To: Design
From: Engineering manager
Subject: Kick-off, wooden keepsake box with a picture in the lid

Gift shops want a wooden table-top box for jewellery, letters and small mementos, with the owner's own picture in its hinged lid. Buyers change the picture at home, and shops want a softly domed lid, not a flat slab. We plan 2,000 a year. It is a middle-priced gift: cost matters, but visible joints and finish must look cared for.

**What it must take**
- A standard 6 x 4 inch print (152 x 102 mm) behind glass. The frame may hide up to 5 mm of each edge, but no edge of the print may show.
- A C6 envelope (162 x 114 mm) lying flat inside, and at least 1 litre of contents.
- 2 kg of contents, including when someone picks the box up by one wall.

**Limits**
- Shut, it fits a shelf bay 230 mm wide, 180 mm deep and 100 mm high, everything that sticks out included.
- Empty mass is at most 0.7 kg, for posting.

**Use**
- One finger opens the lid, with no more than 2 N at its front edge.
- The lid stays open by itself, and the empty box must not tip over when it does.
- The owner changes the print and cleans the glass without tools, about 50 times in the box's life. No sharp glass edge may meet the fingers.
- Nothing in the picture holder may rattle, with or without a print.
- A hand may lean on the middle of the glass of the shut lid with 100 N.
- It lives in dry, heated rooms at 30 to 65% relative humidity. Joints must stay closed through the seasons.

Processes and suppliers are open. Please show how each target is met, and say plainly where it is not.

**Design reasoning**

## What the brief fixes

The print sets the lid, and the envelope sets the floor. Three loads matter: 100 N on the glass, 2 kg on the floor, and about 26 N when the full box hangs from one wall. The lid must be light to lift, yet its weight must pass behind the hinges to hold it open.

I take a body of 205 x 158 x 65 mm with 13 mm walls. That leaves 179 x 132 mm inside.

## Choices that shape the box

| Question | Taken | Alternative | Why it loses |
|---|---|---|---|
| Wood | Cedar | Beech | 0.84 litres of wood at 0.72 kg/l, plus 0.25 kg of other parts, is 0.85 kg |
| Corners | Mitres with glued keys | Finger joints | The floor's groove would show at the wall ends unless stopped short |
| Loading the print | From under the lid | Slot through a rail's edge | A slot for the print alone would shut the glass in |
| Holding the print | Turn buttons | Bent metal points | They need prising and tire with repeated bending |
| Keeping the lid open | Hinges with a stop | Chain or stay | It crosses the opening and needs two more fixings |

The stay would resist a forced lid better. Whether the hinges can do without one stays open.

## Corners that do not rely on end grain

A plain mitre glues end grain, which holds poorly. Each body corner therefore gets two triangular keys with 23 mm legs and grain across the joint. A key reaches 23/√2 = 16.3 mm in from the corner; the inside corner lies at 13√2 = 18.4 mm, so the keys stay hidden inside.

The worst case is a box hung from an end wall with its contents slid to the far end. It puts (20 N x 192 mm + 6 N x 103 mm) / 2 corners / 32 mm between keys = 70 N on each key. Each key has 264 mm² of side-face glue area in each wall, so the shear is 0.3 MPa.

The lid has one key per corner, with 36 mm legs. Its slot lies 4 to 7 mm above the underside, inside the 10 mm edge.

The floor is 3 mm plywood, loose in a 3.4 mm groove with 0.5 mm of room at each edge, so it cannot push the mitres open.

## A domed frame with a flat underside

The lid is 208 x 158 mm. Its rails are 31 mm wide, which gives a 146 x 96 mm window and covers 3 mm of each print edge. The rebate is 154 x 104 mm. If the print slides 1 mm, the cover is 2 to 4 mm.

The top is one arch from back to front, 10 mm high at the edges and 21.5 mm at the crown. A dome in both directions would need a fully contoured cut; one radius runs over all four glued rails. About 6 mm of wood remains above the rebate at its outer wall.

The lid is as deep as the body but sits 3.5 mm forward. That makes a lip to lift by without a finger notch.

## Keeping the glass quiet

Pane, backer and felt are 2 + 6 + 3 = 11 mm thick in a rebate 10.6 mm deep. Four buttons squeeze the felt 0.4 mm and press the stack on its ledge. If pane and backer are each 0.2 mm thin, the felt still just touches.

Each button laps the backer by 5.5 mm, or 4.5 mm if the backer slides away. Turned a quarter, it clears the rebate by 1.5 mm. A leather tab draws the backer out.

Shared evenly, the 100 N hand puts 25 N on each button. At the very tip of a 1.5 mm button this would give 25 x 12 / 2.1 mm³ = 143 MPa at the screw hole, just over the 140 MPa at which soft sheet steel may begin to yield. The buttons are therefore 2 mm thick, which gives 25 x 12 / 3.73 mm³ = 80 MPa and leaves room for up to 43 N on one. Two buttons alone would reach 161 MPa, so the share must be worked out, then tested. Their screws bite 11 mm deep. Prying on the button's heel raises the screw's pull to 25 x 15.2 / 3.2 = 119 N. I estimate that the cedar holds about 225 N, still to be tested.

## Hinges that also stop the lid

Two 25 mm butt hinges sit in notches 2.5 mm deep. Being 3.5 mm thick, they hold the lid 1 mm off the back rim, so it closes on the front rim instead of binding at the back.

The lid leaf is wider than the wall leaf. This puts its screws under thicker wood, with over 2 mm left above their pilot holes. At the wall leaf's hole distance less than 0.5 mm would remain.

The lid weighs about 0.27 kg, centred 81 mm from the pins and 9 mm above them. It balances at 90° − atan(9/81) = 84°, and the stop is at 95°. Its weight then acts about 15 mm behind the body's rear foot edge: 0.27 x 15 = 4 kg·mm, against 0.3 x 78 = 23 kg·mm from the empty body.

## Pieces at 2,000 a year

This volume suits saws, a router and simple dies; moulds would not pay.

| Piece | Material | Process and what it asks |
|---|---|---|
| Walls | Cedar | Planed strip, mitred and grooved; notched after gluing, so notches run right across the edge |
| Lid rails | Cedar | Planed strip, mitred and rebated; arched as a glued frame, held by its flat underside |
| Keys | Cedar | Sawn oversize, glued in, trimmed flush; 2.95 mm thick for 3 mm slots |
| Floor | Plywood | Sawn sheet; stock thickness, square corners |
| Backer | MDF | Sawn sheet, drilled and countersunk |
| Lining, backer facing | Felt | Die cut; flat outlines |
| Pull tab | Leather | Die cut with its hole |

Bought parts are the float glass with seamed edges, black die-cast zinc hinges, steel turn buttons, screws and one rivet.

## Order of assembly

1. Glue the walls round the floor, and the four rails into a frame.
2. Slot the corners, glue in the twelve keys and trim them.
3. Notch the body and arch the lid. Sand, stain and lacquer both.
4. Glue in the lining. Glue the facing to the backer and rivet on the tab.
5. Load pane and backer, then screw on the buttons.
6. Screw the hinges to the lid, then, with the lid open, to the back wall.

## Check against the brief

| Target | Verdict |
|---|---|
| Print | Met: 2 to 4 mm hidden at the extremes, of 5 allowed |
| Envelope | Met: 179 x 132 mm floor for 162 x 114 mm |
| 1 litre | Met: 1.18 litres below the lowest button knob |
| 2 kg, lifted by one wall | Met by calculation: 0.3 MPa in the key glue, of about 1 that cedar takes across its grain; 20 N x 132 / 4 / 282 mm³ = 2.3 MPa in the floor, of about 10 for thin plywood |
| Shelf bay | Met: in 230 x 180 x 100 mm, about 208 x 162.5 x 87 mm, with lip and hinge heels |
| 0.7 kg | Met: 0.84 l x 0.4 kg/l + 0.25 kg = about 0.6 kg |
| 2 N to lift | Met: 2.7 N x 81 / 160 = 1.4 N |
| Stays open, does not tip | Met: 95°, 23 against 4 kg·mm |
| Print change without tools | Met for one change, and for cleaning: the pane follows the backer out by hand. 50 changes not shown, to be tested |
| Glass edges | Met: seamed |
| No rattle in the holder | Not shown: if the sheets are 0.4 mm thin in total, the felt only touches, and felt and rebate vary too. Thicker felt must add squeeze: to be tested |
| 100 N on the glass | Not shown: if the buttons share the load evenly, they reach 80 of 140 MPa by calculation; the buttons, the glass, the screws' grip, the frame and the hinges are to be tested |
| Humidity | Floor has room to move; mitres not shown: a 31 mm rail can move 0.4 mm across, so the joint's strain is to be worked out and tested |
| Middle price | Not costed, quotes needed; look of joints and finish to be judged on a sample |

**Weak spots still open**
- A push of about 0.8 N at the top of the open lid tips the empty box. The shops are still to be asked if a note to hold the lid will do.
- If the box is held and the lid forced back, I estimate that the hinges bend at about 24 N at its edge. This needs a test, and stiffer hinges or a stay if confirmed.
- Below its balance point the lid falls freely. Hinges with friction must slow it, within the 0.6 N left for lifting.
- The floor has 0.4 mm of play in its groove and may tick, until spots of soft glue are added.
- The front button passes 1 mm from the front wall, so the hinges must be set with care.

design.py (build123d, millimetres) builds the pieces and their assembly, and ends with product, the parts list, where each made piece names the folder of its shop programs. Its other words: bodies: what moves as one, the first standing still; joins: how the copies of a body hold; joints: a tree, each at 0 in the pose drawn; after: joints that move first; holds_by: the pair that keeps a setting, or hand, or load; stops: copies that meet at the end of a range; order: each copy with the way it comes from, and how far; show: about six seconds of the product at work; set: formed after fitting; comes_out: pulls right out; carries: the load of its use; yearly: how many are made in a year; spec: the ratings, loads, sizes and flows of such a product.

FILE: design.py
"""Keepsake box of keyed mitres. The hinge side faces -y."""
from math import atan2, degrees, sqrt

from build123d import *


# Body
LENGTH = 205
WIDTH = 158
BODY_H = 65
MITRE = 45
CORNER_R = 2
WALL_EASE = 1  # edges drawn sharp are broken in sanding
WALL_T = 13  # thick enough to hide the keys from inside
KERF = 3  # one saw cuts all the key slots
GROOVE_Z = 5  # underside of the bottom
GROOVE_W, GROOVE_DEPTH = 3.4, 5
BOTTOM_T = 3
ROOM = 0.5  # round the bottom and the lining
LINING_T = 1
INSIDE_L, INSIDE_W = LENGTH - 2 * WALL_T, WIDTH - 2 * WALL_T
LINING_L, LINING_W = INSIDE_L - 2 * ROOM, INSIDE_W - 2 * ROOM
BOTTOM_L, BOTTOM_W = LINING_L + 2 * GROOVE_DEPTH, LINING_W + 2 * GROOVE_DEPTH
FELT_R = 1  # corners of lining and facing

# Corner keys: glued in oversize and trimmed flush
KEY_T = KERF - 0.05  # planed to a push fit
BODY_KEY_LEG = 23
BODY_KEY_IN = 16.5  # from the base and from the rim to the key's middle
BODY_KEY_ZS = (BODY_KEY_IN, BODY_H - BODY_KEY_IN)
LID_KEY_LEG = 36
LID_KEY_Z = 5.5

#: the rebate takes a standard 6 x 4 inch (4R) print
PRINT_L, PRINT_W = 152, 102
PRINT_LAP = 3
PRINT_ROOM = 1  # round pane and backer
PANE_T = 2
BACKER_T = 6
FACING_T = 3  # felt under the backer
FACING_SQUEEZE = 0.4  # by the buttons, with no print in; it presses the stack on the ledge

# Lid, heights from its flat underside
LID_L, LID_W = 208, 158
LID_IN = 3.5  # from the back face; the lid stands out as far in front, as a lip to lift by
RAIL_W = (LID_L - PRINT_L) / 2 + PRINT_LAP
EAVE_H = 10
CROWN_H = 21.5
RISE = CROWN_H - EAVE_H
ARCH_R = (LID_W**2 / 4 + RISE**2) / (2 * RISE)
LID_EASE = 0.5
REBATE_Y = RAIL_W - PRINT_LAP - PRINT_ROOM  # from the rail's outer face
LEDGE_Z = PANE_T + BACKER_T + FACING_T - FACING_SQUEEZE

# Butt hinges with a stop
HINGE_X = 59
HINGE_XS = (-HINGE_X, HINGE_X)
HINGE_L = 25
MID_KNUCKLE_L = 12
KNUCKLE_GAP = 0.2
BARREL_D = 3.5
AXIS_IN = 1.5  # from the back face
BACK_GAP = 1  # the hinges hold the lid off the back rim, so that it shuts at the front
NOTCH_L, NOTCH_DEPTH = HINGE_L + 1, BARREL_D - BACK_GAP
OPEN_ANGLE = 95
SHOULDER_OUT = LID_IN - AXIS_IN  # from the pin to a leaf's edge beside its knuckles, flush with the lid's
HEEL_L, HEEL_R = 2.2, 0.4
LEAF_T, LEAF_RIM = 1.5, 3.5  # rim: past the screws
PIN_D, PIN_PLAY = 1.5, 0.05
HOLE_PITCH, WALL_HOLE_OUT, LID_HOLE_OUT = 16, 7.5, 15.5  # along and from the pin
LEAF_HOLE_D = 2.2  # for 2 mm countersunk wood screws
HOLE_XS = [x + side * HOLE_PITCH / 2 for x in HINGE_XS for side in (-1, 1)]
WALL_HOLES = [(x, AXIS_IN + WALL_HOLE_OUT) for x in HOLE_XS]
RAIL_HOLES = [(x, LID_HOLE_OUT - SHOULDER_OUT) for x in HOLE_XS]
PILOT_D, PILOT_DEPTH = 1.4, 11.2

# Turn buttons, on the lid's underside and inside the walls
BUTTON_IN = 5.5  # from the rebate to the screw
BUTTON_Y = REBATE_Y - BUTTON_IN
BUTTON_REACH, BUTTON_W, BUTTON_T, BUTTON_HOLE_D = 12, 8, 2, 2.4
BUTTON_EASE = 0.8  # lets it ride up on the felt
KNOB_D, KNOB_H = 4, 4  # for the fingertip
BUTTON_PILOT_DEPTH = 12

# Pull tab of the backer
RIVET_X = 61
FLARE_D, RIVET_BORE = 6, 3  # the rivet's hollow tail, spread in a countersink under the glass
RIVET_SINK = 0.3  # keeps the tail off the glass
RIVET_D, RIVET_HOLE_D, RIVET_HEAD_D, RIVET_HEAD_H = 4, 4.1, 8, 1
TAB_L, TAB_W, TAB_T, TAB_R = 36, 16, 1, 5

# Standard parts
WOOD_D, WOOD_L, WOOD_HEAD_H, WOOD_POINT = 2, 12, 1, 2.4  # countersunk wood screw
PAN_D, PAN_L, PAN_HEAD_D, PAN_HEAD_H, PAN_POINT = 2.2, 13, 4.2, 1.8, 1.8  # pan-head screw
TIP_R = 0.15

FROM_FACE = (Align.CENTER, Align.MIN)
ON_FLOOR = (Align.CENTER, Align.CENTER, Align.MIN)
HANGING = (Align.CENTER, Align.CENTER, Align.MAX)


# Walls and rails lie along x, with the outer face at y = 0 and the underside at z = 0.
def key_slots(length, leg, heights):
    """What the saw takes out across the two mitred ends."""
    with BuildPart() as slots:
        with BuildSketch(*[Plane.XY.offset(z) for z in heights]):
            with Locations((-length / 2, 0), (length / 2, 0)):
                RegularPolygon(leg, 4)
        extrude(amount=KERF / 2, both=True)
    return slots.part


def plain_wall(length):
    with BuildPart() as wall:
        with BuildSketch():
            RectangleRounded(length, 2 * WALL_T, CORNER_R, align=FROM_FACE)
        extrude(amount=BODY_H)
        fillet(wall.edges().filter_by(Plane.XY), WALL_EASE)
        with BuildSketch():
            Trapezoid(length, WALL_T, MITRE, align=FROM_FACE)
        extrude(amount=BODY_H, mode=Mode.INTERSECT)
        # groove for the bottom
        with BuildSketch(Plane.XY.offset(GROOVE_Z)):
            with Locations((0, WALL_T - GROOVE_DEPTH)):
                Rectangle(length, GROOVE_DEPTH, align=FROM_FACE)
        extrude(amount=GROOVE_W, mode=Mode.SUBTRACT)
        add(key_slots(length, BODY_KEY_LEG, BODY_KEY_ZS), mode=Mode.SUBTRACT)
    return wall.part


def make_front_wall():
    return plain_wall(LENGTH)


def make_end_wall():
    return plain_wall(WIDTH)


def make_back_wall():
    with BuildPart() as wall:
        add(plain_wall(LENGTH))
        # each notch takes both leaves of a hinge
        with BuildSketch(Plane.XY.offset(BODY_H)):
            with Locations(*[(x, 0) for x in HINGE_XS]):
                Rectangle(NOTCH_L, WALL_T, align=FROM_FACE)
        extrude(amount=-NOTCH_DEPTH, mode=Mode.SUBTRACT)
        with Locations(*[(x, y, BODY_H - NOTCH_DEPTH) for x, y in WALL_HOLES]):
            Hole(PILOT_D / 2, PILOT_DEPTH)
    return wall.part


def plain_rail(length, arch_plane):
    """A rail of the lid; arch_plane is square to the arch's axis, with its origin on it."""
    with BuildPart() as rail:
        with BuildSketch():
            RectangleRounded(length, 2 * RAIL_W, CORNER_R, align=FROM_FACE)
        extrude(amount=2 * CROWN_H)
        with BuildSketch(arch_plane):
            Circle(ARCH_R)
        extrude(amount=length, both=True, mode=Mode.INTERSECT)
        fillet(rail.faces().sort_by(Axis.Z)[-1].edges(), LID_EASE)
        with BuildSketch():
            Trapezoid(length, RAIL_W, MITRE, align=FROM_FACE)
        extrude(amount=2 * CROWN_H, mode=Mode.INTERSECT)
        # rebate for pane, print and backer
        with BuildSketch():
            with Locations((0, REBATE_Y)):
                Rectangle(length, RAIL_W, align=FROM_FACE)
        extrude(amount=LEDGE_Z, mode=Mode.SUBTRACT)
        # pilot for the button's screw
        with Locations((0, BUTTON_Y)):
            Hole(PILOT_D / 2, BUTTON_PILOT_DEPTH)
        add(key_slots(length, LID_KEY_LEG, [LID_KEY_Z]), mode=Mode.SUBTRACT)
    return rail.part


def make_front_rail():
    return plain_rail(LID_L, Plane.YZ.shift_origin((0, LID_W / 2, CROWN_H - ARCH_R)))


def make_back_rail():
    with BuildPart() as rail:
        add(make_front_rail())
        with Locations(*RAIL_HOLES):
            Hole(PILOT_D / 2, PILOT_DEPTH)
    return rail.part


def make_end_rail():
    """One shape serves as the right and the left rail."""
    return plain_rail(LID_W, Plane.XZ.shift_origin((0, 0, CROWN_H - ARCH_R)))


def plain_key(leg):
    """The box's corner is the origin; the long edge and the grain run along x."""
    reach = leg / sqrt(2)
    with BuildPart() as key:
        with BuildSketch() as outline:
            Polygon((0, 0), (reach, reach), (-reach, reach), align=None)
            fillet(outline.vertices().sort_by(Axis.Y)[0], CORNER_R)
        extrude(amount=KEY_T / 2, both=True)
    return key.part


def make_body_key():
    return plain_key(BODY_KEY_LEG)


def make_lid_key():
    return plain_key(LID_KEY_LEG)


def make_bottom():
    # floats in the groove
    with BuildPart() as bottom:
        Box(BOTTOM_L, BOTTOM_W, BOTTOM_T, align=ON_FLOOR)
    return bottom.part


def make_lining():
    # felt on the floor
    with BuildPart() as lining:
        with BuildSketch():
            RectangleRounded(LINING_L, LINING_W, FELT_R)
        extrude(amount=LINING_T)
    return lining.part


def make_pane():
    with BuildPart() as pane:
        Box(PRINT_L, PRINT_W, PANE_T, align=ON_FLOOR)
    return pane.part


def make_backer():
    with BuildPart() as backer:
        Box(PRINT_L, PRINT_W, BACKER_T, align=ON_FLOOR)
        with Locations((RIVET_X, 0, BACKER_T)):
            CounterSinkHole(RIVET_HOLE_D / 2, FLARE_D / 2 + RIVET_SINK, counter_sink_angle=90)
    return backer.part


def make_backer_facing():
    with BuildPart() as facing:
        with BuildSketch():
            RectangleRounded(PRINT_L, PRINT_W, FELT_R)
            with Locations((RIVET_X, 0)):
                Circle(RIVET_HOLE_D / 2, mode=Mode.SUBTRACT)
        extrude(amount=FACING_T)
    return facing.part


def make_pull_tab():
    # lies under the backer
    with BuildPart() as tab:
        with BuildSketch():
            with Locations(((TAB_W - TAB_L) / 2, 0)):
                RectangleRounded(TAB_L, TAB_W, TAB_R)
            Circle(RIVET_HOLE_D / 2, mode=Mode.SUBTRACT)
        extrude(amount=TAB_T)
    return tab.part


def make_rivet():
    """As set: the flared tail at z = 0, the flat head under the tab."""
    grip = BACKER_T - RIVET_SINK + FACING_T + TAB_T
    with BuildPart() as rivet:
        with Locations((0, 0, -grip)):
            Cylinder(RIVET_HEAD_D / 2, RIVET_HEAD_H, align=HANGING)
            Cylinder(RIVET_D / 2, grip, align=ON_FLOOR)
        Cone(RIVET_D / 2, FLARE_D / 2, (FLARE_D - RIVET_D) / 2, align=HANGING)
        Hole(RIVET_BORE / 2, RIVET_D / 2)
    return rivet.part


def make_turn_button():
    with BuildPart() as button:
        with BuildSketch():
            with Locations((0, (BUTTON_REACH - BUTTON_W / 2) / 2)):
                SlotOverall(BUTTON_REACH + BUTTON_W / 2, BUTTON_W, rotation=90)
        extrude(amount=-BUTTON_T)
        with Locations((0, BUTTON_REACH - BUTTON_W / 2, -BUTTON_T)):
            Cylinder(KNOB_D / 2, KNOB_H, align=HANGING)
        levels = button.edges().group_by(Axis.Z)
        fillet(levels[0] + levels[-1], BUTTON_EASE)
        Hole(BUTTON_HOLE_D / 2)
    return button.part


def plain_leaf(hole_out, gap_xs, gap_length):
    """A hinge leaf under its barrel, whose axis is x, cut away for the other leaf's knuckles."""
    with BuildPart() as leaf:
        with BuildSketch(Plane.YZ):
            Circle(BARREL_D / 2)
            with Locations((0, -BARREL_D / 2)):
                Rectangle(hole_out + LEAF_RIM, LEAF_T, align=Align.MIN)
            Circle(PIN_D / 2, mode=Mode.SUBTRACT)
        extrude(amount=HINGE_L / 2, both=True)
        with Locations(*[(x, 0) for x in gap_xs]):
            Box(gap_length, 2 * SHOULDER_OUT, 2 * BARREL_D, mode=Mode.SUBTRACT)
        with Locations((0, hole_out, LEAF_T - BARREL_D / 2)), GridLocations(HOLE_PITCH, 0, 2, 1):
            CounterSinkHole(LEAF_HOLE_D / 2, WOOD_D / 2 + WOOD_HEAD_H, counter_sink_angle=90)
    return leaf.part


def make_wall_leaf():
    """The two outer knuckles, with the pin fast in them."""
    gap = MID_KNUCKLE_L + 2 * KNUCKLE_GAP
    with BuildPart() as leaf:
        with BuildSketch(Plane.YZ):
            Circle(PIN_D / 2)
            # the stop is drawn as a heel on which the lid leaf's shoulders land
            RectangleRounded(SHOULDER_OUT, HEEL_L, HEEL_R, rotation=OPEN_ANGLE, align=Align.MIN)
        extrude(amount=HINGE_L / 2, both=True)
        Box(gap, 2 * BARREL_D, 2 * BARREL_D, mode=Mode.SUBTRACT)
        Cylinder((PIN_D - PIN_PLAY) / 2, gap, rotation=(0, 90, 0))
        add(plain_leaf(WALL_HOLE_OUT, [0], gap))
    return leaf.part


def make_lid_leaf():
    """The middle knuckle."""
    return plain_leaf(LID_HOLE_OUT, [-HINGE_L / 2, HINGE_L / 2], HINGE_L - MID_KNUCKLE_L)


def make_wood_screw():
    with BuildPart() as screw:
        with BuildSketch(Plane.XZ):
            Polygon((0, 0), (0, -WOOD_L), (TIP_R, -WOOD_L), (WOOD_D / 2, WOOD_POINT - WOOD_L),
                    (WOOD_D / 2, -WOOD_HEAD_H), (WOOD_D / 2 + WOOD_HEAD_H, 0), align=None)
        revolve(axis=Axis.Z)
    return screw.part


def make_button_screw():
    with BuildPart() as screw:
        with BuildSketch(Plane.XZ):
            Polygon((0, 0), (0, -PAN_L), (TIP_R, -PAN_L), (PAN_D / 2, PAN_POINT - PAN_L), (PAN_D / 2, 0), align=None)
        revolve(axis=Axis.Z)
        Cylinder(PAN_HEAD_D / 2, PAN_HEAD_H, align=ON_FLOOR)
        fillet(screw.edges().sort_by(Axis.Z)[-1], PAN_HEAD_H / 2)
    return screw.part


def frame_places(length, width):
    """The back, right, front and left side of a frame, each with its y pointing in, and the corner after each."""
    sides = [Rot(Z=90 * n) * Pos(Y=-across / 2) for n, across in enumerate((width, length) * 2)]
    return sides, [side * Location((run / 2, 0, 0), MITRE) for side, run in zip(sides, (length, width) * 2)]


# Places
(BACK, RIGHT, FRONT, LEFT), CORNERS = frame_places(LENGTH, WIDTH)
LID_SIDES, LID_CORNERS = frame_places(LID_L, LID_W)
LID_BACK, LID_RIGHT, LID_FRONT, LID_LEFT = LID_SIDES
HINGE_PIN = Pos(0, AXIS_IN - WIDTH / 2, BODY_H - NOTCH_DEPTH + BARREL_D / 2)
DROOP = degrees(atan2(BACK_GAP, WIDTH - AXIS_IN - WALL_EASE))  # the shut lid rests on the front rim
SHUT = HINGE_PIN * Rot(X=-DROOP)
LID = SHUT * Pos(0, LID_W / 2 + LID_IN - AXIS_IN, BARREL_D / 2)
STACK = LID * Pos(Z=FACING_T - FACING_SQUEEZE)  # the backer's underside
PIVOTS = [LID * side * Pos(Y=BUTTON_Y) for side in LID_SIDES]

if __name__ == "__main__":
    end_wall, end_rail, body_key, lid_key = make_end_wall(), make_end_rail(), make_body_key(), make_lid_key()
    wall_leaf, lid_leaf, wood_screw = make_wall_leaf(), make_lid_leaf(), make_wood_screw()
    turn_button, button_screw = make_turn_button(), make_button_screw()
    over = Rot(Y=180)
    assembly = Compound(children=[
        BACK * make_back_wall(),  # Back wall-1
        FRONT * make_front_wall(),  # Front wall-1
        RIGHT * end_wall,  # End wall-1
        LEFT * end_wall,  # End wall-2
        *[corner * Pos(Z=z) * body_key for corner in CORNERS for z in BODY_KEY_ZS],  # Body key
        Pos(Z=GROOVE_Z) * make_bottom(),  # Bottom-1
        Pos(Z=GROOVE_Z + BOTTOM_T) * make_lining(),  # Lining-1
        LID * LID_BACK * make_back_rail(),  # Back rail-1
        LID * LID_FRONT * make_front_rail(),  # Front rail-1
        LID * LID_RIGHT * end_rail,  # Right rail-1
        LID * LID_LEFT * end_rail,  # Left rail-1
        *[LID * corner * Pos(Z=LID_KEY_Z) * lid_key for corner in LID_CORNERS],  # Lid key
        STACK * Pos(Z=BACKER_T) * make_pane(),  # Pane-1
        STACK * make_backer(),  # Backer-1
        STACK * Pos(Z=-FACING_T) * make_backer_facing(),  # Backer facing-1
        STACK * Pos(RIVET_X, 0, -FACING_T - TAB_T) * make_pull_tab(),  # Pull tab-1
        STACK * Pos(RIVET_X, 0, BACKER_T - RIVET_SINK) * make_rivet(),  # Rivet-1
        *[pivot * turn_button for pivot in PIVOTS],  # Turn button
        *[pivot * Pos(Z=-BUTTON_T) * over * button_screw for pivot in PIVOTS],  # Button screw
        *[HINGE_PIN * Pos(X=x) * wall_leaf for x in HINGE_XS],  # Wall leaf
        *[SHUT * Pos(X=x) * over * lid_leaf for x in HINGE_XS],  # Lid leaf
        *[BACK * Pos(x, y, BODY_H - NOTCH_DEPTH + LEAF_T) * wood_screw for x, y in WALL_HOLES],  # Hinge screw
        *[LID * LID_BACK * Pos(x, y, -LEAF_T) * over * wood_screw for x, y in RAIL_HOLES],  # Hinge screw
    ])


def copies(piece, first, last):
    return [f"{piece}-{n}" for n in range(first, last + 1)]


WALLS = ["Back wall-1", "End wall-1", "Front wall-1", "End wall-2"]
RAILS = ["Back rail-1", "Right rail-1", "Front rail-1", "Left rail-1"]
SIDE_WAYS = [[0, -1, 0], [1, 0, 0], [0, 1, 0], [-1, 0, 0]]
CORNER_WAYS = [[1, -1, 0], [1, 1, 0], [-1, 1, 0], [-1, -1, 0]]
UP, DOWN, ALONG = [0, 0, 1], list(-LID.z_axis.direction), [1, 0, 0]  # DOWN is square to the lid
BUTTONS = ["back button", "right button", "front button", "left button"]
RELEASED = dict.fromkeys(BUTTONS, 90)
DRAW = 40  # how far the backer is drawn out to change the print
CEDAR = {"material": "cedar", "finish": "#94482a stained cedar"}
KEY_CEDAR = {"material": "cedar", "finish": "#733422 stained cedar"}  # end grain takes more stain
HINGE_W = WALL_HOLE_OUT + LID_HOLE_OUT + 2 * LEAF_RIM
HINGE = {"bought": f"die-cast butt hinge {HINGE_L} x {HINGE_W:g} with {OPEN_ANGLE} degree stop, unequal leaves, steel pin",
         "material": "zinc", "finish": "black paint"}

product = {
    "name": "Keepsake box with photo-frame lid",
    "yearly": 2000,
    "pieces": {
        # body and lid are glued bare, and then slotted, keyed, shaped, sanded, stained and lacquered whole
        "Back wall": {"folder": "back_wall", **CEDAR},
        "Front wall": {"folder": "front_wall", **CEDAR},
        "End wall": {"folder": "end_wall", **CEDAR},
        "Body key": {"folder": "body_key", **KEY_CEDAR},
        "Bottom": {"folder": "bottom", "material": "plywood", "finish": "#94482a stained plywood"},
        "Lining": {"folder": "lining", "material": "felt", "finish": "dark red felt"},
        "Back rail": {"folder": "back_rail", **CEDAR},
        "Front rail": {"folder": "front_rail", **CEDAR},
        "Right rail": {"folder": "end_rail", **CEDAR},
        "Left rail": {"folder": "end_rail", **CEDAR},
        "Lid key": {"folder": "lid_key", **KEY_CEDAR},
        "Backer": {"folder": "backer", "material": "MDF", "finish": "#86624e hardboard"},
        "Backer facing": {"folder": "backer_facing", "material": "felt", "finish": "dark red felt"},
        "Pull tab": {"folder": "pull_tab", "material": "leather", "finish": "brown leather"},
        "Pane": {"bought": f"float glass {PRINT_L} x {PRINT_W} x {PANE_T}, edges seamed", "material": "glass", "finish": "clear"},
        "Rivet": {"bought": "flat-head semi-tubular rivet 4 x 10", "material": "cold-heading steel C10C",
                  "finish": "blackened steel", "set": True},
        "Turn button": {"bought": f"picture-frame turn button 16 x {BUTTON_W} x {BUTTON_T} with knob", "material": "steel DC01",
                        "finish": "blackened steel"},
        "Button screw": {"bought": f"TAPPING {PAN_D}x{PAN_L}", "finish": "blackened steel"},
        "Wall leaf": HINGE,
        "Lid leaf": HINGE,
        "Hinge screw": {"bought": f"WOOD {WOOD_D}x{WOOD_L}", "finish": "blackened steel"},
    },
    "bodies": {
        "box": WALLS,
        "lid": RAILS + copies("Lid key", 1, 4) + copies("Lid leaf", 1, 2) + copies("Hinge screw", 5, 8)
        + copies("Button screw", 1, 4),
        "pane": ["Pane-1"],
        "backer": ["Backer-1", "Backer facing-1", "Pull tab-1", "Rivet-1"],
        **{name: [f"Turn button-{n}"] for n, name in enumerate(BUTTONS, 1)},
    },
    "joins": [
        *[[ring[n - 1], ring[n], "glue"] for ring in (WALLS, RAILS) for n in range(4)],
        *[[f"Body key-{n + 1}", WALLS[(n // 2 + k) % 4], "glue"] for n in range(8) for k in (0, 1)],
        *[[f"Lid key-{n + 1}", RAILS[(n + k) % 4], "glue"] for n in range(4) for k in (0, 1)],
        ["Lining-1", "Bottom-1", "glue"],
        ["Backer facing-1", "Backer-1", "glue"],
        ["Rivet-1", "Pull tab-1", "stake"],
        ["Rivet-1", "Backer-1", "stake"],
    ],
    "joints": [
        {"name": "lid", "type": "hinge", "on": "box", "moves": "lid", "at": list(HINGE_PIN.position), "axis": ALONG,
         "range": [0, OPEN_ANGLE]},  # its weight keeps it shut, and open past centre
        # each screw's head squeezes its button against the wood, and the felt drags on its tip
        *[{"name": name, "type": "hinge", "on": "lid", "moves": name, "at": list(pivot.position), "axis": DOWN,
           "after": {"lid": OPEN_ANGLE}, "holds_by": [f"Button screw-{n}", f"Turn button-{n}"]}
          for n, (name, pivot) in enumerate(zip(BUTTONS, PIVOTS), 1)],
        {"name": "backer", "type": "slide", "on": "lid", "moves": "backer", "at": list(STACK.position), "axis": DOWN,
         "range": [0, DRAW], "comes_out": True, "holds_by": "hand", "after": {"lid": OPEN_ANGLE, **RELEASED}},
        {"name": "pane", "type": "slide", "on": "lid", "moves": "pane", "at": list(STACK.position), "axis": DOWN,
         "range": [0, DRAW], "comes_out": True, "holds_by": "hand",
         "after": {"lid": OPEN_ANGLE, **RELEASED, "backer": DRAW}},
    ],
    "stops": [
        {"joint": "lid", "at": 0, "between": ["Front rail-1", "Front wall-1"]},
        *[{"joint": "lid", "at": OPEN_ANGLE, "between": [f"Lid leaf-{n}", f"Wall leaf-{n}"]} for n in (1, 2)],
        {"joint": "pane", "at": 0, "between": ["Pane-1", "Back rail-1"]},
        {"joint": "backer", "at": 0, "between": ["Backer-1", "Pane-1"]},
    ],

    "order": [
        {"put": ["Bottom-1"]},
        *[{"put": [wall], "from": way, "travel": 20} for wall, way in zip(WALLS, SIDE_WAYS)],
        *[{"put": copies("Body key", 2 * n + 1, 2 * n + 2), "from": way, "travel": 30} for n, way in enumerate(CORNER_WAYS)],
        {"put": ["Lining-1"], "from": UP, "travel": BODY_H},
        {"group": "backer", "steps": [
            {"put": ["Backer-1"]},
            *[{"put": [copy], "from": DOWN, "travel": 20} for copy in ("Backer facing-1", "Pull tab-1", "Rivet-1")],
        ]},
        {"group": "lid", "steps": [
            {"put": [RAILS[0]]},
            *[{"put": [rail], "from": way, "travel": 40} for rail, way in zip(RAILS[1:], SIDE_WAYS[1:])],
            *[{"put": [f"Lid key-{n}"], "from": way, "travel": 30} for n, way in enumerate(CORNER_WAYS, 1)],
            {"put": ["Pane-1"], "from": DOWN, "travel": 20},
            {"put": ["@backer"], "from": DOWN, "travel": 20},
            {"put": copies("Turn button", 1, 4), "from": DOWN, "travel": 20},
            {"put": copies("Button screw", 1, 4), "from": DOWN, "travel": 20},
            *[{"put": [f"Lid leaf-{n}", f"Wall leaf-{n}"], "from": DOWN, "travel": 20} for n in (1, 2)],
            {"put": copies("Hinge screw", 5, 8), "from": DOWN, "travel": 20},
        ]},
        {"put": ["@lid"], "from": UP, "travel": 40},
        {"put": copies("Hinge screw", 1, 4), "from": UP, "travel": 20},
    ],
    "show": [
        {"move": {"lid": OPEN_ANGLE}, "seconds": 1.5},
        {"move": RELEASED, "seconds": 0.6},
        {"move": {"backer": DRAW}, "seconds": 1},
        {"move": {"backer": 0}, "seconds": 1},
        {"move": dict.fromkeys(BUTTONS, 0), "seconds": 0.6},
        {"move": {"lid": 0}, "seconds": 1.5},
    ],
    "carries": [{"on": ["Bottom-1"], "newtons": 20}],
    "spec": {"size": [LID_L, LID_W + LID_IN, BODY_H + BACK_GAP / 2 + CROWN_H], "grams": 600,
             "loads": [{"on": "Pane-1", "newtons": 100, "way": DOWN}]},  # a hand leans on the glass
}
